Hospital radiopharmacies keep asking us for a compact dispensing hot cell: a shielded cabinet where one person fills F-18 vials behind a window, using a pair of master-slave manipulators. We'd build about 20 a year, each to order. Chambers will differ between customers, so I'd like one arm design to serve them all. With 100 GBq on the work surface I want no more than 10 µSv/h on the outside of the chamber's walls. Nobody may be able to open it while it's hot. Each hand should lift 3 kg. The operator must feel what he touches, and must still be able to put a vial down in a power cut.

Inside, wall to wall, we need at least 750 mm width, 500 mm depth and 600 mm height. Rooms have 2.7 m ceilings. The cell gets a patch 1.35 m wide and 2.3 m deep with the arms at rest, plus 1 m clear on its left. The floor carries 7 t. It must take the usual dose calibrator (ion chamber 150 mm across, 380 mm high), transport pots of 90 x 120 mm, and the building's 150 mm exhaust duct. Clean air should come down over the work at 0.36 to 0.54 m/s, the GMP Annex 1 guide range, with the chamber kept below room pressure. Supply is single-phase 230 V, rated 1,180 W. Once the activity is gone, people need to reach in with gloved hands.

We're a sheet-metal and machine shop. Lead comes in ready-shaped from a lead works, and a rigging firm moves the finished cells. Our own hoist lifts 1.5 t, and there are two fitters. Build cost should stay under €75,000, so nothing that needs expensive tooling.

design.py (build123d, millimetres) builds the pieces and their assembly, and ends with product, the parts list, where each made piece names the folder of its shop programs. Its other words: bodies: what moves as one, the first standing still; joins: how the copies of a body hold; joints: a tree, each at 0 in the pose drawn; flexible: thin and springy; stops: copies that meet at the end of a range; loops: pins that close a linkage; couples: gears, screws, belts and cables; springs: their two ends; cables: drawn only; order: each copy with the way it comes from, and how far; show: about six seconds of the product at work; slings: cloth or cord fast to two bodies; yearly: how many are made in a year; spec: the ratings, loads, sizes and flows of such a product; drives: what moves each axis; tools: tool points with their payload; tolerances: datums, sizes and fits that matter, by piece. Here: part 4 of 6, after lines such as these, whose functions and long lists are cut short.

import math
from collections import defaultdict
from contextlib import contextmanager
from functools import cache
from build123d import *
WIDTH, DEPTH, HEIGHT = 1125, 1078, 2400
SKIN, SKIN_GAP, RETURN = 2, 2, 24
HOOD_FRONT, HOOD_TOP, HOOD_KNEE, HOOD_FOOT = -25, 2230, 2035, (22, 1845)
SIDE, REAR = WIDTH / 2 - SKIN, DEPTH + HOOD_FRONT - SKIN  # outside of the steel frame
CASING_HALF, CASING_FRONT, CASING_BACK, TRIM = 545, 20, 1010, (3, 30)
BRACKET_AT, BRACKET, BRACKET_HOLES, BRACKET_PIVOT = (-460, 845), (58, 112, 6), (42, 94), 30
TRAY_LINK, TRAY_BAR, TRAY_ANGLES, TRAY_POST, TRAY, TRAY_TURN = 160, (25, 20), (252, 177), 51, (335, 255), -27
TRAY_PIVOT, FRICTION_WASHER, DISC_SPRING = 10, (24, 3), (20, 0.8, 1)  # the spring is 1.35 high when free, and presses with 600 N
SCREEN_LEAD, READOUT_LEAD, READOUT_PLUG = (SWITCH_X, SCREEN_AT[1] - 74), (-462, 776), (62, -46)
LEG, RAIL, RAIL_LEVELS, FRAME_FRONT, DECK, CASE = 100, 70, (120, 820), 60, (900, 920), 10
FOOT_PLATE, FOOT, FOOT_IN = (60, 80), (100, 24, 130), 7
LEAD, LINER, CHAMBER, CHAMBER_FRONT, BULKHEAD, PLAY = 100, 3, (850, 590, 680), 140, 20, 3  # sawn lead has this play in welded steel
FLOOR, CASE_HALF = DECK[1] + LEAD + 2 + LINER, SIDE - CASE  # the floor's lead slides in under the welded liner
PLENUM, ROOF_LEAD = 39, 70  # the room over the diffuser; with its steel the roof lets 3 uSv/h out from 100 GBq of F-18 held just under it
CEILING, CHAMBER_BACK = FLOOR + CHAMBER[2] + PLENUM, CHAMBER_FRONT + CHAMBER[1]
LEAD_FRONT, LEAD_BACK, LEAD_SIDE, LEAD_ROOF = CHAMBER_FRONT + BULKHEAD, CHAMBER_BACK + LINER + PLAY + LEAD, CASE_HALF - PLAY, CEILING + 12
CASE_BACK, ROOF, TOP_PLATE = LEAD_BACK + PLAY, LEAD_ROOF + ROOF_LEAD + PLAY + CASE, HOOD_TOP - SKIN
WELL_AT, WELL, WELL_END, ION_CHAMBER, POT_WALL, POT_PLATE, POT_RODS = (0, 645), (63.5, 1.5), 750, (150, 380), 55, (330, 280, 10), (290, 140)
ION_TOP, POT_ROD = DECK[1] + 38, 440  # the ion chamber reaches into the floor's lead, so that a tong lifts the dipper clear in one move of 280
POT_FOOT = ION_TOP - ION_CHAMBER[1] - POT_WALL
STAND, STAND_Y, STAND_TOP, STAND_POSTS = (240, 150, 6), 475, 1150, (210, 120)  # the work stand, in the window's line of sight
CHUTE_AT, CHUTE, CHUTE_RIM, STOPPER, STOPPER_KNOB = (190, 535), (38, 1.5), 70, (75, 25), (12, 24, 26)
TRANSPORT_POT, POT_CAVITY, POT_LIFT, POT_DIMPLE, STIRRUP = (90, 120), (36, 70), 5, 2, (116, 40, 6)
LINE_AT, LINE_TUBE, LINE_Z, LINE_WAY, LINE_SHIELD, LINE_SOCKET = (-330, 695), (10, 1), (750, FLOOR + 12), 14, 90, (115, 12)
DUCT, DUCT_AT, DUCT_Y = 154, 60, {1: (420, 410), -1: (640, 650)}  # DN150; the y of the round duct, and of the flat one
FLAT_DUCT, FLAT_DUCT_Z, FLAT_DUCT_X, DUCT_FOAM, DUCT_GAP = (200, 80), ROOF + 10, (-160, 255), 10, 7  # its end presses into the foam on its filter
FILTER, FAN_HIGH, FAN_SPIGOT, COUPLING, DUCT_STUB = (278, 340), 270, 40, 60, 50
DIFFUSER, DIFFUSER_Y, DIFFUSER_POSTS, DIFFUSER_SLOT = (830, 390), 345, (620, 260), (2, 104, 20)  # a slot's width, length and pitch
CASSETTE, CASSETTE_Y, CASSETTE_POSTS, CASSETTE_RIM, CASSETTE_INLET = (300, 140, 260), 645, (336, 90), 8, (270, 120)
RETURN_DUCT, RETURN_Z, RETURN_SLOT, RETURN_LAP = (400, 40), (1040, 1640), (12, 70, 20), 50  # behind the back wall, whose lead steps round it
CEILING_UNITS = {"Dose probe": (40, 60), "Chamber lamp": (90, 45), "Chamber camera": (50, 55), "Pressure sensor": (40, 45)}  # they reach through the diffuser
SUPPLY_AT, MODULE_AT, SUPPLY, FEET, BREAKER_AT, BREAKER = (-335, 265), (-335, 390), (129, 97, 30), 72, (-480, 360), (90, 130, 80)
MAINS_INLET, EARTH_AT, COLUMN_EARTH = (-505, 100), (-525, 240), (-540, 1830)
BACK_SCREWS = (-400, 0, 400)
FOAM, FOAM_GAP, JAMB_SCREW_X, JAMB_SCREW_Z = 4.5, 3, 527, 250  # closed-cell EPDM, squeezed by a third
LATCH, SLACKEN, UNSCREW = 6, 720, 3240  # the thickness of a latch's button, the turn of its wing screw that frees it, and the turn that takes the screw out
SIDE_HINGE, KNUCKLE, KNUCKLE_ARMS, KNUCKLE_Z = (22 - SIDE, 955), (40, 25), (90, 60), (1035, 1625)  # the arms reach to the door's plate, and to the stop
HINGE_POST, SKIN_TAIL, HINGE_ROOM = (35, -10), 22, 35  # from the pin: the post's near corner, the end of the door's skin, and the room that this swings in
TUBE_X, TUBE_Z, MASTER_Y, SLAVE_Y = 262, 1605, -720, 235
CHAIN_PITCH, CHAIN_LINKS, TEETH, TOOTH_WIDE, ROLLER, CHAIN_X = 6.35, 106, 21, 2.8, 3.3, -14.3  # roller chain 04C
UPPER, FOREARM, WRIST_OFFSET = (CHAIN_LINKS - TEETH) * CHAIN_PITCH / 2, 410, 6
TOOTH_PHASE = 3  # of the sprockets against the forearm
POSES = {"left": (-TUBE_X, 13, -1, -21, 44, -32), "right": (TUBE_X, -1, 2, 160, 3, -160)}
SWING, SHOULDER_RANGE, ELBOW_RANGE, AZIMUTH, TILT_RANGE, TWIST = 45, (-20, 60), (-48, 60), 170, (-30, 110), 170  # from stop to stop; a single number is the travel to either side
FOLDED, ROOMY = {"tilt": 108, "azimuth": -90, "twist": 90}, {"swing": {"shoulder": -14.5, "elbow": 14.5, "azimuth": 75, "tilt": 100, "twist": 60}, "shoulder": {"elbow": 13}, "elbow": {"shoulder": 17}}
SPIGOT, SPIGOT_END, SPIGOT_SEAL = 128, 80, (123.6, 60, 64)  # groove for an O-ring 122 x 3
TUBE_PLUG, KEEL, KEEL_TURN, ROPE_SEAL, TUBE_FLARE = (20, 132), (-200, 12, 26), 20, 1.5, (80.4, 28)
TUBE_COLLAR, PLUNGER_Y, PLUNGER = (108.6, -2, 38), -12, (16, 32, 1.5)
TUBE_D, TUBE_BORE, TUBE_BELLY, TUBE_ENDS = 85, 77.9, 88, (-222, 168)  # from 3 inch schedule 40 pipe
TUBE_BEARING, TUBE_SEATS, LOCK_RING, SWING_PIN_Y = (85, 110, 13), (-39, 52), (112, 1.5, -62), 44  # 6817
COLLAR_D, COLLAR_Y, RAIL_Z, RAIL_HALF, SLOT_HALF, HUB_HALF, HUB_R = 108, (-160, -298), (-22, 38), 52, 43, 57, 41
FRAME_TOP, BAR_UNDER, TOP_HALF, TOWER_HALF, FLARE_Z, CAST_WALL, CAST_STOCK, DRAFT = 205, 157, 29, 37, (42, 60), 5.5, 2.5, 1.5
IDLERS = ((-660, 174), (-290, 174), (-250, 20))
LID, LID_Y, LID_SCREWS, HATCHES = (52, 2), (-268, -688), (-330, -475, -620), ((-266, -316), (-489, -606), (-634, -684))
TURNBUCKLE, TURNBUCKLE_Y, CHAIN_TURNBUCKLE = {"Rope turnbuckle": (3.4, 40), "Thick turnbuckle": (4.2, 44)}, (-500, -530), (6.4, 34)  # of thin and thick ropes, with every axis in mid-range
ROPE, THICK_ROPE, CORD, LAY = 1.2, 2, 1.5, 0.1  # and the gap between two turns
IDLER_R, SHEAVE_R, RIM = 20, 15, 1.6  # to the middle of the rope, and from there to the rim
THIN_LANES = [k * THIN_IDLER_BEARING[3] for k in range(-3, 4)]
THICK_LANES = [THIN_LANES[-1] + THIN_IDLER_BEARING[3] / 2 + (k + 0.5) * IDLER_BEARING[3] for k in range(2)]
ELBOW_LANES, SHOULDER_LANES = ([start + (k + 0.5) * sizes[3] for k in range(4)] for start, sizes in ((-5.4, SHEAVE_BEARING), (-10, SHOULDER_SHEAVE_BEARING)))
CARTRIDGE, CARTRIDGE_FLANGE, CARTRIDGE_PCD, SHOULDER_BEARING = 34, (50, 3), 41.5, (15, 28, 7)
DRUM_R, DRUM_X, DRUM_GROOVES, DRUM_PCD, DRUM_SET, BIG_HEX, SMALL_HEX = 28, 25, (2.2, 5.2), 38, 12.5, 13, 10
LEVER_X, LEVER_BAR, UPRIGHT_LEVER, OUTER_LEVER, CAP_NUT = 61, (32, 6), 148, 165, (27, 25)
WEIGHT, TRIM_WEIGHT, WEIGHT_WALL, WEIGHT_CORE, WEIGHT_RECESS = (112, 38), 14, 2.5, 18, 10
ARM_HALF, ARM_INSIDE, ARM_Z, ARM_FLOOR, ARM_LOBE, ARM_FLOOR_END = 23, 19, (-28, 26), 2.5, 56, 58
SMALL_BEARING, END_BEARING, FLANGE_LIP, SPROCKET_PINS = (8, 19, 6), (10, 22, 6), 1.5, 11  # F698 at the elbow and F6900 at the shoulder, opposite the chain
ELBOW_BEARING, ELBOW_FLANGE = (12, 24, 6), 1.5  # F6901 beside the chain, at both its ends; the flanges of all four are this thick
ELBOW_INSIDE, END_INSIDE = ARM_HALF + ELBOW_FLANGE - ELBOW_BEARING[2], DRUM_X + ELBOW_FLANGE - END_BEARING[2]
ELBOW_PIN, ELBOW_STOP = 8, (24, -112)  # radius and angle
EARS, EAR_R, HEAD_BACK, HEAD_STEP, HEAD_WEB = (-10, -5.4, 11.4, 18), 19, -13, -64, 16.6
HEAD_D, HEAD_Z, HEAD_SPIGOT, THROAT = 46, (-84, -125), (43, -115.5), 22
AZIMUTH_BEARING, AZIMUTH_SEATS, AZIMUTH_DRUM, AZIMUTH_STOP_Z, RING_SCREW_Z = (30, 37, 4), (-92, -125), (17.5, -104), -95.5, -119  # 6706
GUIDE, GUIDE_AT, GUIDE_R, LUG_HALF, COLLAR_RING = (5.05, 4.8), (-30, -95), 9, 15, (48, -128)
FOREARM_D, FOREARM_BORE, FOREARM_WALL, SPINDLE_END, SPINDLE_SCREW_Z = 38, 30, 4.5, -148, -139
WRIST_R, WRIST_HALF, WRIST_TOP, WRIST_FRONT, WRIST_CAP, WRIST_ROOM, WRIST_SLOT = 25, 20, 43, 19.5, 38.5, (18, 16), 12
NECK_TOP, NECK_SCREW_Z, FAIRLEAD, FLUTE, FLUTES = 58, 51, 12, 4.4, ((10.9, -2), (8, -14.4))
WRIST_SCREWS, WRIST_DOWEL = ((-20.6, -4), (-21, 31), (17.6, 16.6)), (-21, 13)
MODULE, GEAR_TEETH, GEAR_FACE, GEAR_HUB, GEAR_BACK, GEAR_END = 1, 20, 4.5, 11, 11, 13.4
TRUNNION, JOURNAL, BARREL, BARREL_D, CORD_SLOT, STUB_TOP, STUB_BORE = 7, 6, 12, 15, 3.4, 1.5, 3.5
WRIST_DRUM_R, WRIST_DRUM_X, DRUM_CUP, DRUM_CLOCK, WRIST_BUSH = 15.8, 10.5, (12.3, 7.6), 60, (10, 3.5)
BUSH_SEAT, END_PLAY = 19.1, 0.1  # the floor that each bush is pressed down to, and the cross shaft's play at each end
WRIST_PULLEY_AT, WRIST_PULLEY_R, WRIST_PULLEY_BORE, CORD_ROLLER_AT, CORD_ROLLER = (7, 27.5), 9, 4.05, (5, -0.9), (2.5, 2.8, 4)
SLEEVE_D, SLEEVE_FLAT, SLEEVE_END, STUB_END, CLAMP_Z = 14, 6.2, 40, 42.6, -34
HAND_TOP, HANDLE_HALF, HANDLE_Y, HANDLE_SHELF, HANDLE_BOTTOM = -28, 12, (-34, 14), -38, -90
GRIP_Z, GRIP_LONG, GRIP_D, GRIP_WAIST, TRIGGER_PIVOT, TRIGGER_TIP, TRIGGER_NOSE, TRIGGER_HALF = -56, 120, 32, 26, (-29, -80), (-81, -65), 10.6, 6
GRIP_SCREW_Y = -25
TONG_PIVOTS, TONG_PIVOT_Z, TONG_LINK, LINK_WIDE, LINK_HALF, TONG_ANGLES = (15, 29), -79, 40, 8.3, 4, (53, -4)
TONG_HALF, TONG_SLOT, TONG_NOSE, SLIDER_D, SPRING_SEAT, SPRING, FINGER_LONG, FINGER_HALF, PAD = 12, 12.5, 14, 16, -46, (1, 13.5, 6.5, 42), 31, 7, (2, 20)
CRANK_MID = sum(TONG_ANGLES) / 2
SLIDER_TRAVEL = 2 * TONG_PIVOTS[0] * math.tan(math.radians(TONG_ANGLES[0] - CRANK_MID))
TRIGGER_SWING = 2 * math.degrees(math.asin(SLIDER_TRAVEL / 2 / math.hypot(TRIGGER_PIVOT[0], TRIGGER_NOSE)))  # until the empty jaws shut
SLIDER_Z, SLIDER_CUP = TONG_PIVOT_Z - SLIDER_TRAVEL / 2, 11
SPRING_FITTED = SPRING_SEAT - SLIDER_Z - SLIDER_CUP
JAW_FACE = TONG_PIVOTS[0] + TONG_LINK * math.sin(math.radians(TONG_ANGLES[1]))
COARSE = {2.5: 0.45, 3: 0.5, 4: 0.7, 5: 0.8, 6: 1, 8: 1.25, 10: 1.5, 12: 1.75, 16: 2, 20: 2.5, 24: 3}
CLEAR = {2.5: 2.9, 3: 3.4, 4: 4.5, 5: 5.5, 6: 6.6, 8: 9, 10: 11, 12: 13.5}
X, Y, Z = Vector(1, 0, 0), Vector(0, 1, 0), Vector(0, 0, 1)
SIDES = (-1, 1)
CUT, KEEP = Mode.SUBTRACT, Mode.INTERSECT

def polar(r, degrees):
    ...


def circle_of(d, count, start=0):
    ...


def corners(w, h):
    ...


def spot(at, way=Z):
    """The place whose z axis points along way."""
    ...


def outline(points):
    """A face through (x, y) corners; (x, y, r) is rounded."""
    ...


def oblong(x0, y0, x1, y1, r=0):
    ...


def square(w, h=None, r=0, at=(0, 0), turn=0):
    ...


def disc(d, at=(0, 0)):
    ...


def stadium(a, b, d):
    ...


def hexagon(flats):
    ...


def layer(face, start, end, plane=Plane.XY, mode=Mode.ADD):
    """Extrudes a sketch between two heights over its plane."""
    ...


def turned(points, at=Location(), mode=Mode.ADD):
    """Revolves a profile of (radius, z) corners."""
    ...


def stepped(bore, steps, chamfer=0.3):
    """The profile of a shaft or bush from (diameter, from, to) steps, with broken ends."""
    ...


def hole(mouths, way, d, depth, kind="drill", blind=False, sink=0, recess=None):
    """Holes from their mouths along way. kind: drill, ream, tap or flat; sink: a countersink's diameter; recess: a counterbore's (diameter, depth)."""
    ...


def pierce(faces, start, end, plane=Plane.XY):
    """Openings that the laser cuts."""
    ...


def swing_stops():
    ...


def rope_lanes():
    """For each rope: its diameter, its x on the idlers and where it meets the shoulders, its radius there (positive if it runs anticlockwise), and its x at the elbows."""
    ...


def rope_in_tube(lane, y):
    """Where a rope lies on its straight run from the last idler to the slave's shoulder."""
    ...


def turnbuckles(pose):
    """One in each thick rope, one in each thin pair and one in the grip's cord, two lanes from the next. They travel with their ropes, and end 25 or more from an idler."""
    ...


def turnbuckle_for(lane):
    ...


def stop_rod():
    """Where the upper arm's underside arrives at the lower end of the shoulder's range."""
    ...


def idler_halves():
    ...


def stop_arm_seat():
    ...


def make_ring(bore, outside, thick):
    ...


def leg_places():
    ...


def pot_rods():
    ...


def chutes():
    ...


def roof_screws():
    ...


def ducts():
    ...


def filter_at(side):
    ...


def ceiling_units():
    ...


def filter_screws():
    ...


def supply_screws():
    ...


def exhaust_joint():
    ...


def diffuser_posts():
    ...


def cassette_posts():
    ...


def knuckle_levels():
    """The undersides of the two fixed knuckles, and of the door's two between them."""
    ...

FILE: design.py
@cache
def make_touch_glass():
    with BuildPart() as part:
        layer(square(137.8, 83.8, at=(0, 3)), 5, 5.8)
    return part.part


@cache
def make_grommet(grip):
    with BuildPart() as part:
        turned(stepped(11, [(17.2, -SKIN - 2, -SKIN), (16, -SKIN, grip - SKIN), (20, grip - SKIN, grip)]))
    return part.part


@cache
def make_cable_gland():
    with BuildPart() as part:
        turned(stepped(10, [(20, -10, 0), (26, 0, 5), (22, 5, 24)], 1))
    return part.part


@cache
def make_tray_bracket():
    wide, high = TRAY_BAR
    with BuildPart() as part:
        layer(square(*BRACKET[:2], 4), 0, BRACKET[2])
        layer(square(wide, high), 0, BRACKET_PIVOT + wide / 2)
        hole([(x, y, BRACKET[2]) for x, y in corners(*BRACKET_HOLES)], -Z, CLEAR[5], BRACKET[2])
        hole([(0, high / 2, BRACKET_PIVOT)], -Y, 8, high, "tap", recess=(TRAY_PIVOT, FRICTION_WASHER[1]))
    return part.part


@cache
def make_backing_plate():
    with BuildPart() as part:
        layer(square(*BRACKET[:2], 4), 0, 6)
        hole([(x, y, 6) for x, y in corners(*BRACKET_HOLES)], -Z, 5, 6, "tap")
    return part.part


@cache
def make_tray_link():
    wide, high = TRAY_BAR
    with BuildPart() as part:
        layer(stadium((0, 0), (TRAY_LINK, 0), wide), 0, high)
        hole([(x, 0, high) for x in (0, TRAY_LINK)], -Z, TRAY_PIVOT, high, "ream")
    return part.part


@cache
def make_friction_washer():
    return make_ring(TRAY_PIVOT + 0.3, *FRICTION_WASHER)


@cache
def make_tray_post():
    with BuildPart() as part:
        turned(stepped(0, [(30, 0, TRAY_POST)], 0.5))
        hole([(0, 0, 0)], Z, 8, 19, "tap", True, recess=(TRAY_PIVOT, FRICTION_WASHER[1]))
    return part.part


@cache
def make_tray():
    wide, deep = TRAY
    with BuildPart() as part:
        layer(square(wide, deep, 5), 0, 3)
        pierce([stadium((s * (wide / 2 - 64), 18 * k), (s * (wide / 2 - 16), 18 * k), 7) for s in SIDES for k in range(-6, 7)], 0, 3)
    return part.part


READOUT_FACE = Plane((0, -10, 52), x_dir=X, z_dir=(0, -math.cos(math.radians(22)), math.sin(math.radians(22))))


@cache
def make_readout():
    with BuildPart() as part:
        layer(outline([(-95, 0), (140, 0), (140, 40, 8), (95, 150, 10), (50, 120), (20, 18, 10), (-95, 16, 6)]), -76, 76, Plane.YZ)
        head = Solid.extrude(READOUT_FACE * oblong(-98, 0, 98, 192, 14), READOUT_FACE.z_dir * -62)
        add(head.fillet(6, [e for e in head.edges() if abs(READOUT_FACE.to_local_coords(e.center()).Z + 31) > 30]))
        layer(oblong(-84, 44, 84, 180, 8), 0, 4, READOUT_FACE)
        layer(oblong(-72, 60, 72, 168), 2, 4, READOUT_FACE, CUT)
        layer(oblong(-86, 12, -70, 36, 2), 0, 3, READOUT_FACE)
        layer(oblong(-99, -1, 99, 193) - oblong(-97, 1, 97, 191, 13), -16, -15, READOUT_FACE, CUT)  # the seam of its case
        layer(oblong(-52, -96, 52, -80), 0, 7, mode=CUT)
        layer(oblong(-62, -110, 62, 5, 6), 12, 30, mode=CUT)  # the dish between the rails of its foot
        layer(Pos(*READOUT_PLUG) * square(14, 10, 2), 97, 118, Plane(READOUT_FACE.origin, x_dir=READOUT_FACE.y_dir, z_dir=X))
    return part.part


@cache
def make_readout_glass():
    with BuildPart() as part:
        layer(oblong(-72, 60, 72, 168), 2, 3, READOUT_FACE)
    return part.part


@cache
def make_earth_lug():
    with BuildPart() as part:
        layer(stadium((0, -12), (0, 0), 8) - disc(4.3), 0, 1)
        layer(oblong(-2.5, -16, 2.5, -8), 0, 5)
    return part.part


@cache
def make_earth_stud():
    with BuildPart() as part:
        turned(stepped(0, [(13, 0, 3), (4, 3, 13)], 0.3))
    return part.part


@cache
def make_nut(d, across, high):
    with BuildPart() as part:
        layer(hexagon(across) - disc(d), 0, high)
    return part.part


@cache
def make_stud(d, long):
    with BuildPart() as part:
        turned(stepped(0, [(d, -long, 0)], d / 10))
    return part.part


# ================================================================ where each copy goes, and in which order
places, bodies = defaultdict(list), defaultdict(list, cell=[])
joins, joints, stops, loops, couples, springs, slings, cables, tools, order = ([] for _ in range(10))
benches = [order]
HERE = Location()


def point(frame, *at):
    return [round(v, 4) for v in (frame * Pos(*at)).position]


def heading(frame, way):
    return [round(v, 6) for v in ((frame * Pos(Vector(way))).position - frame.position).normalized()]


def copy(name, body, place):
    places[name].append(place)
    bodies[body].append(f"{name}-{len(places[name])}")
    return bodies[body][-1]


def bring(copies, frame=HERE, way=None, travel=0, **words):
    benches[-1].append({"put": copies, **({"from": heading(frame, way), "travel": travel} if way else {}), **words})


def fit(name, body, place, way=None, travel=0, to=(), how="weld", **words):
    """One copy; it comes along way, given in its own coordinates, and is joined to others."""
    made = copy(name, body, place)
    bring([made], place, way, travel, **words)
    joins.extend([made, other, how] for other in ([to] if isinstance(to, str) else to))
    return made


def screws(name, body, frame, mouths, way, travel=30):
    """Screws whose heads face along way."""
    made = [copy(name, body, frame * spot(at, way)) for at in mouths]
    bring(made, frame, way, travel)
    return made


def clinch(d, frame, mouths, way, sheet):
    """Self-clinching nuts, pressed into the back of a sheet."""
    joins.extend([nut, sheet, "press"] for nut in screws(f"Clinch nut M{d}", "cell", frame, mouths, way, 4))


def bearing(name, inner_body, outer_body, place, way, travel, shaft=None, seat=None):
    rings = copy(f"{name} inner ring", inner_body, place), copy(f"{name} outer ring", outer_body, place)
    bring(list(rings), place, way, travel)
    joins.extend([ring, other, "press"] for ring, other in zip(rings, (shaft, seat)) if other)
    return rings


@contextmanager
def bench(name):
    """A group that is built aside."""
    benches.append([])
    yield [f"@{name}"]
    steps = benches.pop()
    order.append({"group": name, "steps": steps})


def hinge(name, on, frame, axis, limits=None, moves=None, **words):
    joints.append({"name": name, "type": "hinge", "on": on, "moves": moves or name, "at": point(frame, 0, 0, 0), "axis": heading(frame, axis), **({"range": [round(v, 2) for v in limits]} if limits else {}), **words})


def latch(name, place):
    """A button under a wing screw. It gives the moves that free its door."""
    screw = f"{name} screw"
    button, wing = fit("Latch button", f"{name} latch", place, Z, 5), fit("Wing screw", screw, place * Pos(0, 0, LATCH) * Rot(0, 0, 90), Z, 20)
    joints.append({"name": screw, "type": "screw", "on": "cell", "moves": screw, "at": point(place, 0, 0, 0), "axis": heading(place, Z), "pitch": COARSE[8], "range": [0, UNSCREW], "comes_out": True})
    hinge(f"{name} latch", "cell", place, Z, after={screw: SLACKEN}, holds_by=[wing, button])
    return {screw: SLACKEN, f"{name} latch": 180}


def solenoid_bolt(name, kind, place, stroke, **way_in):
    """The control module draws it back only while the dose probe reads low. It gives its two copies, and the move that frees its door."""
    joint = f"{name} bolt"
    case, bolt = copy(f"{kind} case", "cell", place), copy(kind, joint, place)
    bring([case, bolt], place, **way_in)
    joints.append({"name": joint, "type": "slide", "on": "cell", "moves": joint, "at": point(place, 0, 0, 0), "axis": heading(place, -Z), "range": [0, stroke], "holds_by": [case, bolt]})
    return case, bolt, {joint: stroke}


def sheaves(body, frame, rows, travel=8):
    for piece, ball, x in rows:
        place = frame * spot((x, 0, 0), X)
        fit(piece, body, place, Z, 8, fit(ball, body, place, Z if benches[-1] else None, travel), "press")


def sheave_stack(name, body, frame, rows):
    with bench(name) as stack:
        sheaves(body, frame, rows)
    return stack


def idler_stack(name, body, frame):
    thick = lambda s: [("Idler sheave", "Idler bearing", s * x) for x in THICK_LANES[::s]]
    with bench(name) as stack:
        collar = fit("Idler collar", body, frame * spot((0, 0, 0), -X))
        sheaves(body, frame, thick(-1), 14)
        sleeve = fit("Idler sleeve", body, frame * spot((0, 0, 0), X), Z, 14, collar, "press")
        sheaves(body, frame, [("Thin idler sheave", "Thin idler bearing", x) for x in THIN_LANES] + thick(1), 38)
        fit("Idler collar", body, frame * spot((0, 0, 0), X), Z, 14, sleeve, "press")
    return stack


class Arm:
    """The frames, bodies and copies of a master or slave arm in its pose."""

    def __init__(self, side, role):
        x, down, teeth, azimuth, tilt, twist = POSES[side]
        self.name, self.master, self.carrier, self.teeth = f"{side} {role}", role == "master", f"{side} swing", teeth
        self.pose = dict(shoulder=down, elbow=teeth * 180 / TEETH - TOOTH_PHASE, azimuth=azimuth, tilt=tilt, twist=twist)
        self.tube = Pos(x, 0, TUBE_Z)
        self.shoulder = self.tube * Pos(0, MASTER_Y if self.master else SLAVE_Y, 0)
        self.upper = self.shoulder * Rot(-down, 0, 0)
        self.wheel = self.upper * Rot(self.pose["elbow"], 0, 0)
        self.elbow = self.upper * Pos(0, UPPER, 0) * Rot(self.pose["elbow"], 0, 0)
        self.azimuth = self.elbow * Rot(0, 0, azimuth)
        self.wrist = self.azimuth * Pos(0, WRIST_OFFSET, -FOREARM)
        self.tilt = self.wrist * Rot(tilt, 0, 0)
        self.twist = self.tilt * Rot(0, 0, twist)
        self.copies = {}

    def __call__(self, link):
        return f"{self.name} {link}"


def build_wrist(arm):
    gears, c, housing = {s: arm(f"side gear {'AB'[s > 0]}") for s in SIDES}, arm.copies, arm("azimuth")
    (seat, neck), roller = stop_arm_seat(), arm.tilt * spot((0, *CORD_ROLLER_AT), X)
    bush, pulley = ({s: arm.wrist * spot((s * x, *at), X * s) for s in SIDES} for x, at in ((neck + END_PLAY, (0, 0)), (0, WRIST_PULLEY_AT)))
    with bench(arm("cross")) as cross:
        c["cross"] = fit("Cross shaft", arm("tilt"), arm.tilt * spot((0, 0, 0), X))
        c["stub"] = fit("Twist stub", arm("tilt"), arm.tilt * spot((0, 0, 0), -Z), Z, 10, c["cross"], "solder")  # silver braze, by torch
        fit("Cord roller", arm("tilt"), roller, X, 10)
        fit("Dowel 2.5x12", arm("tilt"), roller * Pos(0, 0, -BARREL / 2), Z, 26, c["cross"], "press")
    with bench(arm("pinion")) as pinion:
        c["pinion"] = fit("Mitre gear", arm("twist"), arm.twist * spot((0, 0, 0), -Z))
        c["sleeve"] = fit("Twist sleeve", arm("twist"), arm.twist * spot((0, 0, 0), -Z), Z, 8, c["pinion"], "glue")  # on the hub's hexagon, with retaining compound
    drums = {}
    for s in SIDES:
        with bench(gears[s]) as drums[s]:
            place = arm.tilt * spot((0, 0, 0), X * s) * Rot(0, 0, arm.pose["twist"] + 180 / GEAR_TEETH)
            c["gear", s] = fit("Mitre gear", gears[s], place)
            c["wrist drum", s] = fit("Wrist drum", gears[s], place * Rot(0, 0, DRUM_CLOCK * s), Z, 8, c["gear", s], "glue")
    with bench(arm("differential")) as differential:
        bring(cross)
        bring(pinion, arm.tilt, -Z, 45)
        fit("Stub clip", arm("tilt"), arm.tilt * Pos(0, 0, -SLEEVE_END - 0.77), -Y, 12, c["stub"], "snap")
        for s in SIDES:
            bring(drums[s], arm.tilt, X * s, 18)
            c["stop arm", s] = fit("Stop arm", arm("tilt"), arm.tilt * spot((s * seat, 0, 0), X * s) * Rot(0, 0, DRUM_CLOCK * s), Z, 8)
    with bench(arm("wrist cover")) as lid:
        fit("Wrist bush", housing, bush[-1], -Z, 25, fit("Wrist cover", housing, arm.wrist), "press")
    with bench(arm("wrist")) as wrist:
        c["wrist"] = fit("Wrist body", housing, arm.wrist)
        fit("Wrist bush", housing, bush[1], -Z, 45, c["wrist"], "press")
        fit("Dowel 2x8", housing, arm.wrist * spot((4.4, *WRIST_DOWEL), -X), Z, 30, c["wrist"], "press")
        fit("Dowel 4x40", housing, pulley[1] * Pos(0, 0, -WRIST_HALF), -Z, 45, c["wrist"], "press")
        fit("Wrist pulley", housing, pulley[1], -Z, 40)
        bring(differential, arm.wrist, -X, 45)
        fit("Wrist pulley", housing, pulley[-1], Z, 25)
        bring(lid, arm.wrist, -X, 25)
        screws("Cap screw M2.5x25", housing, arm.wrist, [(3 - WRIST_HALF, y, z) for y, z in WRIST_SCREWS], -X)
    return wrist


def build_handle(arm):
    hand, lever, c = arm("twist"), arm("grip"), arm.copies
    pivot = arm.twist * Pos(0, *TRIGGER_PIVOT)
    with bench(arm("handle")) as handle:
        c["hand"] = fit("Handle head", hand, arm.twist)
        c["lever"] = fit("Squeeze lever", lever, pivot, -Z, 30)
        fit("Dowel 5x24", hand, pivot * spot((-HANDLE_HALF, 0, 0), X), Z, 28, c["hand"], "press")
        screws("Stud M8x35", hand, arm.twist, [(0, HANDLE_Y[0] - 20, GRIP_Z)], -Y, 20)
        screws("Set screw M5x12", hand, arm.twist, [(0, GRIP_SCREW_Y, GRIP_Z + 4 + 12)], Z, 16)  # locks the stud
        fit("Grip", hand, arm.twist * spot((0, HANDLE_Y[0], GRIP_Z), -Y), Z, 25)
    # A 24 mm vial stops the jaws at 21 degrees, and the lever meets the grip at 41: the rest stretches the cord, and the pads press with up to 35 N, or 20 on the dipper's rod.
    hinge(lever, hand, pivot, -X, (0, TRIGGER_SWING))
    return handle


def build_tong(arm):
    hand, slider, c = arm("twist"), arm("slider"), arm.copies
    halves = {tag: arm.twist * Rot(0, 0, turn) for tag, turn in (("A", 0), ("B", 180))}
    links = {(tag, k): half * Pos(x, 0, TONG_PIVOT_Z) * Rot(0, -TONG_ANGLES[0], 0) for tag, half in halves.items() for k, x in enumerate(TONG_PIVOTS)}
    knuckles = {key: link * Pos(0, 0, -TONG_LINK) * Rot(0, TONG_ANGLES[0], 0) for key, link in links.items()}
    pin = arm.twist * Pos(0, 0, SLIDER_Z)
    with bench(arm("cranks")) as cranks:
        c["slider"] = fit("Tong slider", slider, pin)
        for tag in halves:
            c["crank", tag] = fit("Tong crank", arm(f"crank {tag}"), links[tag, 0], (1, 0, -1.2), 25)
        fit("Dowel 3x14", slider, pin * spot((0, -7, 0), Y), Z, 20, c["slider"], "press")
    with bench(arm("tong")) as tong:
        c["hand"] = fit("Tong base", hand, arm.twist)
        spring = fit("Tong spring", slider, arm.twist * Pos(0, 0, SPRING_SEAT - SPRING_FITTED), -Z, 50)
        bring(cranks, arm.twist, -Z, 30)
        for tag in halves:
            c["guide", tag] = fit("Tong guide", arm(f"guide {tag}"), links[tag, 1], -Z, 20)
            for k in (0, 1):
                fit("Dowel 3x24", hand, links[tag, k] * spot((0, -TONG_HALF, 0), Y), Z, 28, c["hand"], "press")
            c["finger", tag] = fit("Finger", arm(f"finger {tag}"), knuckles[tag, 0], -Z, 16)
            for k in (0, 1):
                fit("Dowel 3x14", arm(f"finger {tag}"), knuckles[tag, k] * spot((0, -FINGER_HALF, 0), Y), Z, 18, c["finger", tag], "press")
            c["pad", tag] = fit("Jaw pad", arm(f"finger {tag}"), knuckles[tag, 0] * spot((PAD[0] - JAW_FACE, 0, PAD[1] / 2 - FINGER_LONG), -X), Z, 6, c["finger", tag], "glue")
    joints.append({"name": slider, "type": "slide", "on": hand, "moves": slider, "at": point(pin, 0, 0, 0), "axis": heading(pin, Z), "range": [0, round(SLIDER_TRAVEL, 2)]})
    springs.append({"copy": spring, "from": [hand, point(arm.twist, 0, 0, SPRING_SEAT)], "to": [slider, point(pin, 0, 0, SLIDER_CUP)]})
    stops.extend([{"joint": slider, "at": 0, "between": [c["crank", "A"], c["guide", "A"]]}, {"joint": slider, "at": round(SLIDER_TRAVEL, 2), "between": [c["pad", "A"], c["pad", "B"]]}])
    for tag in halves:
        hinge(arm(f"crank {tag}"), hand, links[tag, 0], Y)
        hinge(arm(f"guide {tag}"), hand, links[tag, 1], Y)
        hinge(arm(f"finger {tag}"), arm(f"crank {tag}"), knuckles[tag, 0], Y)
        x, z = polar(1, 180 - CRANK_MID)
        loops.append({"between": [arm(f"crank {tag}"), slider], "type": "slot", "at": point(pin, 0, 0, 0), "axis": heading(pin, Y), "along": heading(links[tag, 0], (x, 0, z))})
        loops.append({"between": [arm(f"finger {tag}"), arm(f"guide {tag}")], "at": point(knuckles[tag, 1], 0, 0, 0), "axis": heading(pin, Y)})
    tools.append({"on": c["pad", "A"], "at": point(knuckles["A", 0], -JAW_FACE, 0, PAD[1] / 2 - FINGER_LONG), "payload_kg": 3})
    return tong


def build_arm(arm):
    """Upper arm, forearm, wrist, and handle or tong."""
    upper, wheel, head, turning, c = arm("shoulder"), arm("elbow wheel"), arm("elbow"), arm("azimuth"), arm.copies
    wrist, hand = build_wrist(arm), (build_handle if arm.master else build_tong)(arm)
    elbow_stack = sheave_stack(arm("elbow sheaves"), head, arm.elbow, [("Joint sheave", "Sheave bearing", x) for x in ELBOW_LANES])
    shoulder_stack = sheave_stack(arm("shoulder sheaves"), wheel, arm.wheel, [("Cord sheave" if k == 2 else "Shoulder sheave", "Shoulder sheave bearing", x) for k, x in enumerate(SHOULDER_LANES)])
    with bench(arm("spindle")) as spindle:
        c["spindle"] = fit("Azimuth spindle", turning, arm.azimuth)
        c["azimuth pin"] = fit("Dowel 3x6", turning, arm.azimuth * spot((-THROAT / 2 - 1.1, 0, AZIMUTH_STOP_Z), -X), Z, 8, c["spindle"], "press")
        fit("Fairlead", turning, arm.azimuth * Pos(0, 0, AZIMUTH_SEATS[0] + AZIMUTH_BEARING[2] - FAIRLEAD), Z, 14, c["spindle"], "glue")
        for z, way, travel in zip(AZIMUTH_SEATS, (Z, -Z), (8, 32)):
            bearing("Azimuth bearing", turning, head, arm.elbow * Pos(0, 0, z), way, travel, c["spindle"])
    with bench(arm("forearm")) as forearm:
        c["head"] = fit("Forearm head", head, arm.elbow)
        bring(spindle, arm.elbow, -Z, 43)
        c["azimuth stop"], = screws("Stop screw", head, arm.elbow, [(HEAD_D / 2, 0, AZIMUTH_STOP_Z)], X, 10)
        c["collar"] = fit("Collar ring", head, arm.elbow, -Z, 38)
        c["forearm"] = fit("Forearm tube", turning, arm.azimuth, -Z, 28)
        bring(wrist, arm.azimuth, -Z, 25)
        for s in SIDES:
            screws("Button screw M3x6", head, arm.elbow, [(s * COLLAR_RING[0] / 2, 0, RING_SCREW_Z)], X * s, 10)
            for way, z in ((X * s, SPINDLE_SCREW_Z), (Y * s, NECK_SCREW_Z - FOREARM)):
                screws("Countersunk screw M3x8", turning, arm.azimuth, [way * (FOREARM_D / 2 - 0.25) + Z * z], way, 10)
            fit("Guide pulley", head, arm.elbow * spot((s * AZIMUTH_DRUM[0], *GUIDE_AT), X * s), Z, 14)
            screws("Pulley screw", head, arm.elbow, [(s * LUG_HALF, *GUIDE_AT)], X * s, 14)
        c["elbow sprocket"] = fit("Elbow sprocket", head, arm.elbow * spot((0, 0, 0), X) * Rot(0, 0, 180), -Z, 12)
        for s in SIDES:
            fit("Dowel 4x10", head, arm.elbow * spot((EARS[1] - 0.1, s * SPROCKET_PINS, 0), -X), Z, 16, [c["head"], c["elbow sprocket"]], "press")
        bring(elbow_stack, arm.elbow, Z, 40)
        bring(hand, arm.twist, -Z, 20)
        screws("Set screw M5x6", arm("twist"), arm.twist, [(0, SLEEVE_FLAT + 6, CLAMP_Z)], Y, 12)
    with bench(arm("arm")) as whole:
        c["upper"] = fit("Upper arm", upper, arm.upper)
        bring(forearm, arm.elbow, -Z, 90)
        for name, x, way in (("Elbow bearing", -ELBOW_INSIDE, -X), ("Small arm bearing", ELBOW_INSIDE, X)):
            bearing(name, head, upper, arm.elbow * spot((x, 0, 0), way), Z, 8, seat=c["upper"])
        fit("Elbow axle", head, arm.elbow * spot((0, 0, 0), X), -Z, 52)
        screws("Button screw M5x10", head, arm.elbow, [(ARM_HALF + ELBOW_FLANGE, 0, 0)], X, 14)
        c["elbow pin"] = fit("Dowel 8x12", head, arm.elbow * spot((EARS[2], *polar(*ELBOW_STOP)), X), Z, 16, c["head"], "press")
        bearing("Large arm bearing", wheel, upper, arm.upper * spot((-ELBOW_INSIDE, 0, 0), -X), Z, 8, seat=c["upper"])
        c["shoulder sprocket"] = copy("Shoulder sprocket", wheel, arm.wheel * spot((0, 0, 0), X))
        bring([c["shoulder sprocket"]], arm.upper, Z, 55)
        bring(shoulder_stack, arm.upper, Z, 50)
        fit("Sheave spacer", wheel, arm.wheel * spot((0, 0, 0), X), Z, 18)
        c["end ring"], _ = bearing("End bearing", wheel, upper, arm.upper * spot((END_INSIDE, 0, 0), X), Z, 8, seat=c["upper"])
        c["chain"] = fit("Chain", upper, arm.upper * spot((CHAIN_X, 0, 0), -X if arm.teeth % 2 else X), in_place="opened")
        c["drum", 1] = fit("Rope drum", upper, drum_place(arm, 1), Z, 6)
        screws("Cap screw M4x12", upper, arm.upper, [(DRUM_X + 7.5, y, z) for y, z in circle_of(DRUM_PCD, 4, 45)], X, 20)
    return whole


def drum_place(arm, s):
    return arm.upper * spot((DRUM_X, 0, 0), X) * Rot(0, 0, 180) if s > 0 else arm.wheel * spot((-DRUM_X, 0, 0), -X)


def hang_arm(arm, whole):
    """The arm goes between the cheeks, and its two shafts and their bearings follow."""
    sides, c, role = {1: arm("shoulder"), -1: arm("elbow wheel")}, arm.copies, "Master" if arm.master else "Slave"
    way, travel = (-Z, 130) if arm.master else (Y, 70)
    bring(whole, arm.shoulder, way, travel)
    c["drum", -1] = copy("Rope drum", sides[-1], drum_place(arm, -1))
    bring([c["drum", -1]], arm.shoulder, -Z, 90)
    for s, body in sides.items():
        place = drum_place(arm, s) * Pos(0, 0, -DRUM_X)
        fit(f"{role} {'shoulder' if s > 0 else 'sprocket'} shaft", body, place, Z, 40 if s > 0 else 90, () if s > 0 else [c["end ring"], c["shoulder sprocket"]], "glue")  # retaining compound fills the play of the sprocket's hexagon, so that it has no backlash
        screws("Set screw M5x8", body, place, [(0, BIG_HEX / 2 + 8, DRUM_X + DRUM_SET)], Y, 40)
        seat = arm.shoulder * spot((s * SLOT_HALF, 0, 0), X * s)
        with bench(arm(f"cartridge {'AB'[s > 0]}")) as cartridge:
            bearing("Shoulder bearing", body, arm.carrier, seat, -Z, 10, seat=fit("Bearing cartridge", arm.carrier, seat))
        bring(cartridge, seat, Z, 45)
        screws("Countersunk screw M3x8", arm.carrier, seat, [(x, y, HUB_HALF - SLOT_HALF + CARTRIDGE_FLANGE[1] - 0.25) for x, y in circle_of(CARTRIDGE_PCD, 3)], Z, 12)


def fit_weights(arm):
    """They leave under 1 N m at shoulder and elbow, from stop to stop."""
    for s, name, body, long in ((-1, "Upright lever", arm("elbow wheel"), UPRIGHT_LEVER), (1, "Outer lever", arm("shoulder"), OUTER_LEVER)):
        lever = drum_place(arm, s) * Pos(0, 0, LEVER_X - DRUM_X) * Rot(0, 0, 180 if s < 0 else -90)
        centre = lever * Pos(0, long, LEVER_BAR[1])
        with bench(arm(f"weight {'AB'[s > 0]}")) as weight:
            case = fit("Weight case", body, centre)
            fit("Weight fill", body, centre, -Z, 40, case, "glue")
        with bench(arm(name.lower())) as weighted:
            fit(name, body, lever)
            if s > 0:
                fit("Trim weight", body, centre * Pos(0, 0, -TRIM_WEIGHT), -Z, 10)
            bring(weight, centre, Z, 10)
            screws("Cap screw M6x35" if s < 0 else "Cap screw M6x40", body, centre, [(0, 0, WEIGHT[1] - WEIGHT_RECESS)], Z, 50)
        bring(weighted, lever, Z, 30)
        fit("Cap nut", body, lever * Pos(0, 0, LEVER_BAR[1]), Z, 20)


def build_master(arm):
    whole, body = build_arm(arm), arm.carrier
    stacks = [idler_stack(arm(f"idlers {k + 1}"), body, arm.tube * Pos(0, *at)) for k, at in enumerate(IDLERS)]
    with bench(arm("unit")) as master:
        arm.copies["frame"] = fit("Master frame", body, arm.tube)
        for k, (stack, at, half) in enumerate(zip(stacks, IDLERS, idler_halves())):
            bring(stack, arm.tube, Z, 60) if k < 2 else bring(stack, path=[[0, 0, -at[1]], [0, 120, 0]])
            place, kind = arm.tube * spot((0, *at), X), "Long idler" if k == 2 else "Idler"
            fit(f"{kind} axle", body, place, -Z, half + 35)
            fit(f"{kind} bush", body, place, Z, half - 15)
            screws("Button screw M5x35" if k == 2 else "Button screw M5x12", body, place, [(0, 0, half + 2)], Z, 40)
        hang_arm(arm, whole)
        arm.copies["stop rod"] = fit("Stop rod", body, arm.tube * spot((0, *stop_rod()), X), Z, 2 * HUB_HALF + 5, arm.copies["frame"], "press")
        for lane, at in turnbuckles(arm.pose).items():  # through the middle hatch; they travel with their ropes, but are listed with the frame
            fit(turnbuckle_for(lane), body, arm.tube * spot(at, Y), path=[[0, round(sum(HATCHES[1]) / 2 - at[1], 2), 0], [0, 0, 20]])
        fit("Frame lid", body, arm.tube * Pos(0, 0, FRAME_TOP), Z, 5)
        screws("Button screw M4x8", body, arm.tube, [(0, y, FRAME_TOP + LID[1]) for y in LID_SCREWS], Z, 12)
        fit_weights(arm)
    return master


def build_wall_unit(arm):
    along, c = arm.tube * spot((0, 0, 0), Y), arm.copies
    with bench(f"{arm.carrier} tube") as tube:
        c["tube"] = fit("Wall tube", arm.carrier, along)
        c["swing pin"] = fit("Dowel 8x14", arm.carrier, arm.tube * Pos(0, SWING_PIN_Y, TUBE_BORE / 2 + 0.3), Z, 10, c["tube"], "press")
        fit("Tube collar", arm.carrier, along, -Z, 270, c["tube"], "glue")
        plug = fit("Tube plug", arm.carrier, along, Z, 375, c["tube"], "glue")
        fit("Rope seal", arm.carrier, along, Z, 40, plug, "glue")
        rings = [bearing("Tube bearing", arm.carrier, "cell", along * Pos(0, 0, y), way, travel, c["tube"])[1] for y, way, travel in zip(TUBE_SEATS, (-Z, Z), (200, 120))]
    with bench(f"{arm.carrier} wall unit") as unit:
        housing = fit("Bearing housing", "cell", along)
        joins.extend([ring, housing, "press"] for ring in rings)
        fit("Tube seal", "cell", along * Pos(0, 0, TUBE_SEATS[1] + TUBE_BEARING[2] + 8), Z, 12)
        fit("Spigot seal", "cell", along * Pos(0, 0, sum(SPIGOT_SEAL[1:]) / 2), Z, 40)
        bring(tube, along, -Z, 225)
        fit("Lock ring", "cell", along, -Z, 190)
        c["swing stops"] = [screws("Set screw M8x16", "cell", along, [way * (SPIGOT / 2 - 1) + Z * SWING_PIN_Y], way, 20)[0] for way in swing_stops()]
        c["plunger"], = screws("Swing plunger", "cell", arm.tube, [(0, PLUNGER_Y, TUBE_BELLY / 2)], Z, 30)  # screwed in until the arm stays wherever it is let go: up to 2 N m
    return unit


def build_slave(arm):
    whole = build_arm(arm)
    with bench(arm("unit")) as slave:
        fit("Slave fork", arm.carrier, arm.shoulder)
        hang_arm(arm, whole)
    return slave

# ---- ropes
def wrap(frame, wheels, first=0, last=0):
    """A rope's points round wheels (body, x, y, z, radius, drift along x) in the frame's side view; a positive radius is passed anticlockwise."""
    runs = [math.atan2(b[3] - a[3], b[2] - a[2]) - math.asin((b[4] - a[4]) / math.dist(a[2:4], b[2:4])) for a, b in zip(wheels, wheels[1:])]
    points = []
    for k, (body, x, y, z, r, drift) in enumerate(wheels):
        sense = math.copysign(1, r)
        start = runs[k - 1] if k else runs[0] - sense * math.radians(first)
        end = runs[k] if k < len(runs) else runs[-1] + sense * math.radians(last)
        arc = 0 if not r else (end - start) * sense % math.tau if 0 < k < len(runs) else (end - start) * sense
        arc += math.tau * (drift and 0 < k < len(runs) and arc < 0.7)  # a full turn keeps the rope on its sheave
        count = math.ceil(arc / 1.6)
        for share in [n / max(count, 1) for n in range(count + 1)]:
            a = start + sense * arc * share
            points.append([body, point(frame, x + drift * share, y + r * math.sin(a), z - r * math.cos(a)), heading(frame, (0, math.cos(a), math.sin(a)))])
    return points


def backward(points):
    return [[body, at, [-v for v in way]] for body, at, way in points[::-1]]


def wheel(arm, link, frame, x, y, z, r, drift=0):
    return (link and arm(link) or arm.carrier, x, *point(arm.tube.inverse() * frame, 0, y, z)[1:], r, drift)


def through_wall(master, lane, before, after, first=0, last=0):
    """Over the three idlers, through its turnbuckle and the tube's plug, between the wheels of master and slave."""
    idlers = [(master.carrier, lane[1], y, z, sense * IDLER_R, 0) for (y, z), sense in zip(IDLERS, (-1, -1, 1))]
    points, along, buckle = wrap(master.tube, before + idlers + after, first, last), master.tube * spot((0, 0, 0), Y), turnbuckles(master.pose).get(lane)
    a, b = (rope_in_tube(lane, y) for y in (TUBE_PLUG[0] - 20, TUBE_ENDS[1]))
    tube = next(k for k, (_, at, _) in enumerate(points) if at[1] > 0)
    bar = max(k for k, (_, at, _) in enumerate(points[:tube]) if at[1] < IDLERS[0][0] + 1) + 1
    ends = [[master.carrier, point(master.tube * Pos(buckle), 0, s * TURNBUCKLE[turnbuckle_for(lane)][1] / 2, 0), [0, 1, 0]] for s in SIDES if buckle]
    return points[:bar] + ends + points[bar:tube] + [[master.carrier, point(along, *at), heading(along, b - a)] for at in (a, b)] + points[tube:]


def through_arms(master, slave, lane, ends):
    d, _, x, r, at_elbow = lane
    elbow = lambda arm: wheel(arm, "elbow", arm.elbow, at_elbow, 0, 0, r)
    return through_wall(master, lane, [*ends[0], elbow(master), wheel(master, "shoulder", master.shoulder, x, 0, 0, r)], [wheel(slave, "shoulder", slave.shoulder, x, 0, 0, r, d + LAY), elbow(slave), *ends[1][::-1]])


def wrist_tail(arm, s, ahead):
    """Down the forearm and round a wrist drum to its anchor: the rear rope straight, the front one over its pulley."""
    housing, gear, x, (y, z) = arm("azimuth"), arm(f"side gear {'AB'[s > 0]}"), s * (WRIST_DRUM_X + ahead * ROPE), WRIST_PULLEY_AT
    front = math.degrees(math.atan2(z, y) - math.acos((WRIST_DRUM_R + WRIST_PULLEY_R) / math.hypot(y, z)))
    anchor = arm.pose["tilt"] + s * (arm.pose["twist"] + 180 / GEAR_TEETH) + DRUM_CLOCK
    turns = {1: 360 + front - anchor, -1: 180 + anchor}
    lead_in = [(housing, x - s * 0.6, y - WRIST_PULLEY_R, NECK_TOP, 0, 0), (housing, x, y, z, WRIST_PULLEY_R, 0)] if ahead > 0 else [(housing, x - s * 0.8, 1 - WRIST_DRUM_R, NECK_TOP, 0, 0)]
    return wrap(arm.wrist, [*lead_in, (gear, x, 0, 0, -ahead * WRIST_DRUM_R, -s * ahead * 2 * ROPE * turns[ahead] / sum(turns.values()))], last=turns[ahead])


def azimuth_tail(arm, s):
    (r, z), turn = AZIMUTH_DRUM, math.radians(270 + s * arm.pose["azimuth"])
    count = math.ceil(turn / 1.4)
    steps = [(turn * n / count, s * ROPE * math.sin(math.pi * n / count)) for n in range(1, count + 1)]
    return [[arm("azimuth"), point(arm.elbow, s * r * math.cos(a), r * math.sin(a), z + rise), heading(arm.elbow, (-s * math.sin(a), math.cos(a), 0))] for a, rise in steps]


def grip_tail(arm):
    """Down the forearm, round the roller in the cross shaft, and through the stub."""
    end = [arm("grip"), point(arm.twist, 0, 0, TRIGGER_PIVOT[1] + 2)] if arm.master else [arm("slider"), point(arm.twist, 0, 0, SLIDER_Z + SLIDER_CUP - 2)]
    tilted = lambda y, z: point(Rot(arm.pose["tilt"], 0, 0), 0, y, z)[1:]
    wheels = [(arm("azimuth"), 0, 0.3, WRIST_TOP, 0, 0), (arm("tilt"), 0, *tilted(*CORD_ROLLER_AT), CORD_ROLLER[2], 0), (arm("twist"), 0, *tilted(0.5, -STUB_END), 0, 0)]
    return [*wrap(arm.wrist, wheels), [*end, heading(arm.tilt, -Z)]]


def string_ropes(master, slave):
    """Ten ropes of 7 x 19 stainless wire, set to 300 N if thick and 70 N if thin, and the grip's cord of braided aromatic polyester (Vectran), which doesn't creep, set to 5 N with the jaws open."""
    lanes, pose = rope_lanes(), master.pose
    rope = lambda lane, points, finish="stainless steel": cables.append({"d": lane[0], "finish": finish, "through": points})
    throat = lambda arm, lane, ahead: [wheel(arm, "elbow", arm.elbow, lane[4] * 0.5, ahead * 5, AZIMUTH_SEATS[0] + AZIMUTH_BEARING[2] - FAIRLEAD / 2, 0)]
    for sense in SIDES:
        for s, link, turn in ((-1, "elbow wheel", pose["elbow"] - pose["shoulder"]), (1, "shoulder", -pose["shoulder"])):
            lane = lanes["drum", s, sense]
            drums = [[wheel(arm, link, arm.shoulder, lane[2], 0, 0, lane[3])] for arm in (master, slave)]
            rope(lane, through_wall(master, lane, *drums, 180 - sense * (19 + turn), 270 + sense * turn))
            lane = lanes["wrist", s, sense]
            rope(lane, backward(wrist_tail(master, s, sense)) + through_arms(master, slave, lane, (throat(master, lane, sense), throat(slave, lane, -sense))) + wrist_tail(slave, s, -sense))
        lane, (r, z) = lanes["azimuth", sense], AZIMUTH_DRUM
        guides = [[wheel(arm, "elbow", arm.elbow, s * r, 0, z, 0), wheel(arm, "elbow", arm.elbow, s * r, *GUIDE_AT, turn * GUIDE_R)] for arm, s, turn in ((master, -sense, -1), (slave, sense, 1))]
        rope(lane, backward(azimuth_tail(master, -sense)) + through_arms(master, slave, lane, guides) + azimuth_tail(slave, sense))
    lane = lanes["grip", -1]
    rope(lane, backward(grip_tail(master)) + through_arms(master, slave, lane, (throat(master, lane, -0.5), throat(slave, lane, 0.5))) + grip_tail(slave), "white plastic")


def connect(master, slave):
    """The axes of one manipulator, and what ties the slave's to the master's."""
    m, s, pose = master.copies, slave.copies, master.pose
    limits = {name: [v - pose[name] for v in ends] for name, ends in dict(shoulder=SHOULDER_RANGE, elbow=ELBOW_RANGE, azimuth=(-AZIMUTH, AZIMUTH), tilt=TILT_RANGE, twist=(-TWIST, TWIST)).items()}
    mirrored = lambda link, v: v * math.copysign(1, master.tube.position.X) if link in ("swing", "azimuth", "twist") else v
    moved = lambda angles: {master.carrier if link == "swing" else master(link): round(mirrored(link, v) - pose.get(link, 0), 1) for link, v in angles.items()}
    after = lambda name: {"after": moved(FOLDED | ROOMY[name])} if name in ROOMY else {}
    hinge(master.carrier, "cell", master.tube, Y, (-SWING, SWING), **after("swing"), holds_by=[s["plunger"], s["tube"]])
    for arm in (master, slave):
        for name, on, frame, axis in (("shoulder", arm.carrier, arm.upper, -X), ("elbow", arm("shoulder"), arm.elbow, X), ("azimuth", arm("elbow"), arm.azimuth * Pos(0, 0, AZIMUTH_DRUM[1]), Z),
                                      ("tilt", arm("azimuth"), arm.tilt, X), ("twist", arm("tilt"), arm.twist * Pos(0, 0, -20), Z)):
            hinge(arm(name), on, frame, axis, limits[name], **(after(name) if arm.master else {}))
        hinge(arm("elbow wheel"), arm("shoulder"), arm.upper, X)
        for side in SIDES:
            hinge(arm(f"side gear {'AB'[side > 0]}"), arm("tilt"), arm.tilt * Pos(side * GEAR_BACK, 0, 0), X * side)
    meets = {"shoulder": [(m["upper"], m["frame"]), (m["upper"], m["stop rod"])], "elbow": 2 * [(m["elbow pin"], m["upper"])], "azimuth": 2 * [(m["azimuth pin"], m["azimuth stop"])], "tilt": 2 * [(m["sleeve"], m["wrist"])],
             "twist": 2 * [(m["wrist drum", 1], m["stop arm", 1])]}
    stops.extend({"joint": master(name), "at": round(end, 2), "between": list(pair)} for name, pairs in meets.items() for end, pair in zip(limits[name], pairs))
    stops.extend({"joint": master.carrier, "at": side * SWING, "between": [s["swing pin"], screw]} for side, screw in zip(SIDES, s["swing stops"]))
    pulled = lambda link: {"follows": slave(link), "drive": master(link), "ratio": 1, "cable": True}
    couples.extend([
        {"follows": master("elbow wheel"), "drive": master("elbow"), "between": [m["shoulder sprocket"], m["elbow sprocket"]], "belt": m["chain"]},
        pulled("shoulder"), pulled("elbow wheel"),
        {"follows": slave("elbow"), "drive": slave("elbow wheel"), "between": [s["elbow sprocket"], s["shoulder sprocket"]], "belt": s["chain"]},
        pulled("azimuth"), pulled("tilt"),  # both side gears have ropes, and tilt the hand when they turn together; listed as tilt and one side gear
        *({"follows": master(f"side gear {'AB'[side > 0]}"), "drive": master("twist"), "ratio": 1, "between": [m["gear", side], m["pinion"]]} for side in SIDES),
        pulled("side gear A"),
        {"follows": slave("twist"), "drive": slave("side gear A"), "ratio": 1, "between": [s["pinion"], s["gear", -1]]},
        {"follows": slave("side gear B"), "drive": slave("twist"), "ratio": 1, "between": [s["gear", 1], s["pinion"]]},
        {"follows": slave("slider"), "drive": master("grip"), "ratio": round(SLIDER_TRAVEL / TRIGGER_SWING, 4), "cable": True}])
    string_ropes(master, slave)


# ---- the cell
def facing(x, y, z):
    """A place whose z axis points at the operator and whose y axis points up."""
    return spot((x, y, z), -Y)


def sideways(x):
    """A place whose x axis points into the cell and whose y axis points up."""
    return spot((x, 0, 0), X)


def build_stand():
    legs, (front, rear) = {}, (y for _, y in leg_places()[:2])
    for x, y in leg_places():
        s, t = 1 if x > 0 else -1, 1 if y == rear else -1
        if t > 0:
            rails = [fit("Side rail", "cell", spot((x, FRAME_FRONT + LEG, z), Y), Z, 20, legs[s, -1]) for z in RAIL_LEVELS]
        elif s > 0:
            ties = {n: [fit("Cross rail", "cell", spot((LEG - SIDE, at, z), X), Z, 20, legs[-1, n]) for z in RAIL_LEVELS] for n, at in zip(SIDES, (front, rear))}
        mates, inward = (rails if t > 0 else []) + (ties[t] if s > 0 else []), Pos(x, y, 0) * Rot(0, 0, math.degrees(math.atan2(-t, -s)) - 45)
        with bench(f"leg {len(legs) + 1}") as leg:
            legs[s, t] = fit("Leg", "cell", Pos(x, y, 0) * Rot(0, 0, 90 - 90 * s))
            fit("Foot plate", "cell", inward, -Z, 10, legs[s, t])
            fit("Levelling foot", "cell", inward * Pos(FOOT_IN, FOOT_IN, 0) * Rot(0, 0, 45), -Z, 80)
        bring(leg, HERE, (s, t, 0) if mates else None, 40)
        joins.extend([legs[s, t], mate, "weld"] for mate in mates)
    fit("Line shield", "cell", Pos(*LINE_AT), Z, DECK[0])
    with bench("deck") as table:
        deck = fit("Deck", "cell", Pos(0, 0, DECK[0]))
        fit("Line socket", "cell", Pos(*LINE_AT, DECK[0] - LINE_SOCKET[1]), -Z, 10, deck)
        for x, y in chutes():
            fit("Pot stirrup", "cell", Pos(x, y, DECK[0]), -Z, 10, deck)
    bring(table, HERE, Z, 20)
    joins.extend([deck, leg, "weld"] for leg in legs.values())
    return deck


def build_liner():
    with bench("liner") as liner:
        shell = fit("Liner wrap", "cell", HERE)
        for name, x, way in (("Liner door side", -CHAMBER[0] / 2 - LINER, -Z), ("Liner side", CHAMBER[0] / 2, Z)):
            fit(name, "cell", sideways(x), way, 10, shell)
        risers = [fit("Air duct", "cell", Pos(x, y, CEILING + LINER), Z, 10, shell) for x, y in ducts()]
        for x, y in ceiling_units():
            fit("Weld nut", "cell", Pos(x, y, CEILING + LINER), Z, 10, shell)
        for x, y in diffuser_posts() + cassette_posts():
            fit("Liner post", "cell", spot((x, y, CEILING), -Z), Z, 45, shell)
        back = Pos(0, CHAMBER_BACK + LINER, 0)
        channel = fit("Return duct", "cell", back, Y, 10, shell)
        for z in (RETURN_Z[0] - SKIN, RETURN_Z[1]):
            fit("Return cap", "cell", back * Pos(0, 0, z), Y, 50, [channel, shell])
    return liner, shell, risers


def build_case():
    deck = build_stand()
    sides = [fit(name, "cell", sideways(x), Y, 20, deck) for name, x in (("Door side plate", -SIDE), ("Side plate", CASE_HALF))]
    bulkhead = fit("Bulkhead", "cell", facing(0, LEAD_FRONT, 0), Z, 150, [deck, *sides])
    liner, shell, risers = build_liner()
    bring(liner, path=[[0, BULKHEAD + 5, 0], [0, 0, 1220]])
    joins.append([shell, bulkhead, "weld"])
    floor = fit("Floor lead", "cell", Pos(0, 0, DECK[1]), Y, 920, deck, "rests")
    back = fit("Back lead", "cell", Pos(0, 0, DECK[1] + LEAD), Y, 330, floor, "rests")
    fit("Back plate", "cell", facing(0, CASE_BACK + BULKHEAD, 0), -Z, 230)
    screws("Cap screw M8x35", "cell", HERE, [(x, CASE_BACK + BULKHEAD / 2, DECK[0]) for x in BACK_SCREWS], -Z, 40)
    walls = [fit(name, "cell", Pos(s * (LEAD_SIDE - LEAD / 2), 0, DECK[1]), Z, 1320, deck, "rests") for s, name in zip(SIDES, ("Door frame lead", "Side lead"))]
    fit("Roof lead", "cell", Pos(0, 0, LEAD_ROOF), Z, 520, [*walls, back], "rests")
    with bench("roof") as plate:
        roof = fit("Roof plate", "cell", Pos(0, 0, ROOF - CASE))
        screws("Roof grommet", "cell", HERE, [(x, y, ROOF - CASE + SKIN) for x, y in ceiling_units()], Z, 16)
    bring(plate, HERE, Z, 420)
    screws("Cap screw M6x20", "cell", HERE, [(x, y, ROOF) for x, y in roof_screws()], Z)
    for s, riser in zip(SIDES, risers):
        place = Pos(0, DUCT_Y[s][1], FLAT_DUCT_Z) * Rot(0, 0, 90 - 90 * s)
        fit("Duct lid", "cell", place, Z, 400, fit("Duct trough", "cell", place, Z, 400, riser))
    fit("Hood lead", "cell", Pos(0, 0, ROOF), Z, 420, roof, "rests")
    for name, at in (("Power supply", SUPPLY_AT), ("Control module", MODULE_AT), ("Breaker box", BREAKER_AT)):
        fit(name, "cell", Pos(*at, ROOF), Z, 420)
    screws("Button screw M4x8", "cell", HERE, [(x, y, ROOF + 2) for x, y in supply_screws()], Z)
    fit("Earth lug", "cell", Pos(*EARTH_AT, ROOF) * Rot(0, 0, 90), Z, 10)
    fit("Toothed washer", "cell", Pos(*EARTH_AT, ROOF + 1), Z, 10)
    screws("Earth screw", "cell", HERE, [(*EARTH_AT, ROOF + 1.5)], Z)
    post = fit("Hinge post", "cell", Pos(*SIDE_HINGE, DECK[1]) * Pos(*HINGE_POST) * Pos(RAIL / 2, -RAIL / 2), Z, 20, deck)
    for z in knuckle_levels()[0]:
        fit("Fixed knuckle", "cell", Pos(*SIDE_HINGE, z), (-1, 1, 0), 20, post)
    top = fit("Top plate", "cell", Pos(0, 0, TOP_PLATE - 6), Z, 30, [*sides, post])
    for s, name in zip(SIDES, ("Exhaust unit", "Inlet filter")):  # through the side hatches
        place = Pos(*filter_at(s), ROOF) * Rot(0, 0, 90 - 90 * s)
        with bench(name.lower()) as unit:
            box = fit(name, "cell", place)
            fit("Duct gasket", "cell", place * spot((-FILTER[0] / 2, 0, FLAT_DUCT_Z - ROOF + FLAT_DUCT[1] / 2), -X), Z, 10, box, "glue")
        bring(unit, place, X, 340)
        bring([copy("Cap screw M6x12", "cell", Pos(x, y, ROOF + 4)) for x, y in filter_screws() if x * s > 0], path=[[0, 0, 20], [s * 320, 0, 0]])
    joint = Pos(*filter_at(-1), exhaust_joint() + 5)
    with bench("coupling") as sleeve:
        coupling = fit("Duct coupling", "cell", joint * Pos(0, 0, -COUPLING / 2), to="Exhaust unit-1", how="press")
        for s in SIDES:
            fit("Duct clip", "cell", joint * spot((0, 0, s * 12), Z * s), Z, 25, coupling, "clamp")
    bring(sleeve, path=[[0, 0, COUPLING / 2], [0, -DUCT - 15, 0], [0, 0, -COUPLING / 2], [-320, 0, 0]])
    fit("Exhaust duct", "cell", joint * Pos(0, 0, 5), Z, 90, coupling, "press")
    fit("Cable gland", "cell", Pos(*MAINS_INLET, TOP_PLATE), Z, 12)
    fit("Gland nut", "cell", Pos(*MAINS_INLET, TOP_PLATE - 10), -Z, 12)
    with bench("top casing") as casing:
        cover = fit("Top casing", "cell", Pos(0, (CASING_FRONT + CASING_BACK) / 2, HEIGHT) * Rot(180, 0, 0))
        fit("Casing trim", "cell", facing(0, CASING_FRONT, HOOD_TOP + 2 + TRIM[1] / 2), Z, 10, cover)
        fit("Cable gland", "cell", Pos(*MAINS_INLET, HEIGHT), Z, 12)
        fit("Gland nut", "cell", Pos(*MAINS_INLET, HEIGHT - SKIN - 4), -Z, 12)
    bring(casing, HERE, Z, 240)
    joins.append([cover, top, "weld"])
    return deck, bulkhead, roof, post


def furnish_chamber(deck):
    """What is changed from inside the chamber, and the dose calibrator, chutes and line under its floor."""
    for name, (x, y) in zip(CEILING_UNITS, ceiling_units()):
        with bench(name.lower()) as unit:
            fit(name, "cell", Pos(x, y, CEILING))
            fit("Lamp seal", "cell", Pos(x, y, CEILING - 0.8), Z, 15)
        bring(unit, HERE, -Z, 15)
    fit("Diffuser", "cell", Pos(0, DIFFUSER_Y, CEILING - PLENUM), path=[[0, 0, -65], [0, -DIFFUSER_Y - 100, 0]])
    screws("Button screw M4x8", "cell", HERE, [(x, y, CEILING - PLENUM) for x, y in diffuser_posts()], -Z, 12)
    with bench("well") as well:
        tube = fit("Well tube", "cell", Pos(*WELL_AT, WELL_END))
        bottom, collar = fit("Well bottom", "cell", Pos(*WELL_AT, WELL_END), -Z, 10, tube), fit("Well collar", "cell", Pos(*WELL_AT, FLOOR), Z, 10, tube)
    bring(well, path=[[0, 0, FLOOR - WELL_END + 20], [0, -WELL_AT[1], 0]])
    joins.append([collar, "Liner wrap-1", "glue"])
    fit("Dipper", "cell", Pos(*WELL_AT, WELL_END) * Rot(0, 0, -90), Z, FLOOR - WELL_END + 10, bottom, "rests")
    with bench("cassette") as cassette:
        top = Pos(0, CASSETTE_Y, CEILING - FOAM_GAP)
        fit("Cassette gasket", "cell", top, Z, 10, fit("Carbon cassette", "cell", top), "glue")
    bring(cassette, path=[[0, 0, -70], [0, -CASSETTE_Y, 0]])
    bring([copy("Button screw M4x8", "cell", spot((x, y, CEILING - PLENUM), -Z)) for x, y in cassette_posts()], path=[[0, 0, -40], [0, -CHAMBER_BACK, 0]])
    for name, (x, y) in zip(("waste chute", "product chute"), chutes()):
        mouth = Pos(x, y, DECK[0] - FOAM_GAP)
        with bench(name) as chute:
            collar = fit("Chute collar", "cell", Pos(x, y, FLOOR), Z, 10, fit("Chute tube", "cell", mouth * Pos(0, 0, 0.5)))
        bring(chute, HERE, Z, FLOOR - DECK[0] + 20)
        joins.append([collar, "Liner wrap-1", "glue"])  # bedded in sealant, as are the well and the line's gland
        fit("Chute stopper", "cell", Pos(x, y, FLOOR + LINER), Z, STOPPER[0] + 5, collar, "rests")
        fit("Chute gasket", "cell", Pos(x, y, DECK[0] - FOAM), to=deck, how="glue", path=[[0, 0, -10], [0, -CHUTE_RIM, 0]])
        fit("Transport pot", "cell", mouth, path=[[0, 0, -POT_LIFT], [0, -TRANSPORT_POT[0], 0]])
        screws("Wing screw", "cell", mouth, [(0, 0, POT_DIMPLE - TRANSPORT_POT[1] - 16)], -Z, 20)
    with bench("line") as line:
        gland = fit("Line gland", "cell", Pos(*LINE_AT, LINE_Z[1]), Z, 15, fit("Line tube", "cell", Pos(*LINE_AT, LINE_Z[0])), "crimp")
    bring(line, HERE, Z, LINE_Z[1] - LINE_Z[0])
    joins.append([gland, "Liner wrap-1", "glue"])
    with bench("work stand") as stand:
        top = Pos(0, STAND_Y, STAND_TOP)
        fit("Work stand", "cell", top)
        posts = [copy("Stand post", "cell", Pos(x, STAND_Y + y, FLOOR)) for x, y in corners(*STAND_POSTS)]
        bring(posts, HERE, -Z, 10)
        screws("Button screw M5x12", "cell", top, [(x, y, 0) for x, y in corners(*STAND_POSTS)], Z, 15)
    bring(stand, HERE, Z, 10)
    joins.extend([post, "Liner wrap-1", "rests"] for post in posts)
    bring([copy("Pot rod", "cell", Pos(x, y, DECK[1] - 2)) for x, y in pot_rods()], HERE, -Z, 25)
    with bench("dose calibrator") as calibrator:
        plate = fit("Pot plate", "cell", Pos(*WELL_AT, POT_FOOT))
        pot = fit("Well pot", "cell", Pos(*WELL_AT, POT_FOOT), Z, 10, plate, "rests")
        fit("Ion chamber", "cell", Pos(*WELL_AT, POT_FOOT + POT_WALL), Z, 390, pot, "rests")
    bring(calibrator, path=[[0, 0, WELL_END - ION_TOP - 10], [0, 600, 0]])
    screws("Nut M12", "cell", HERE, [(x, y, POT_FOOT - POT_PLATE[2]) for x, y in pot_rods()], -Z, 40)
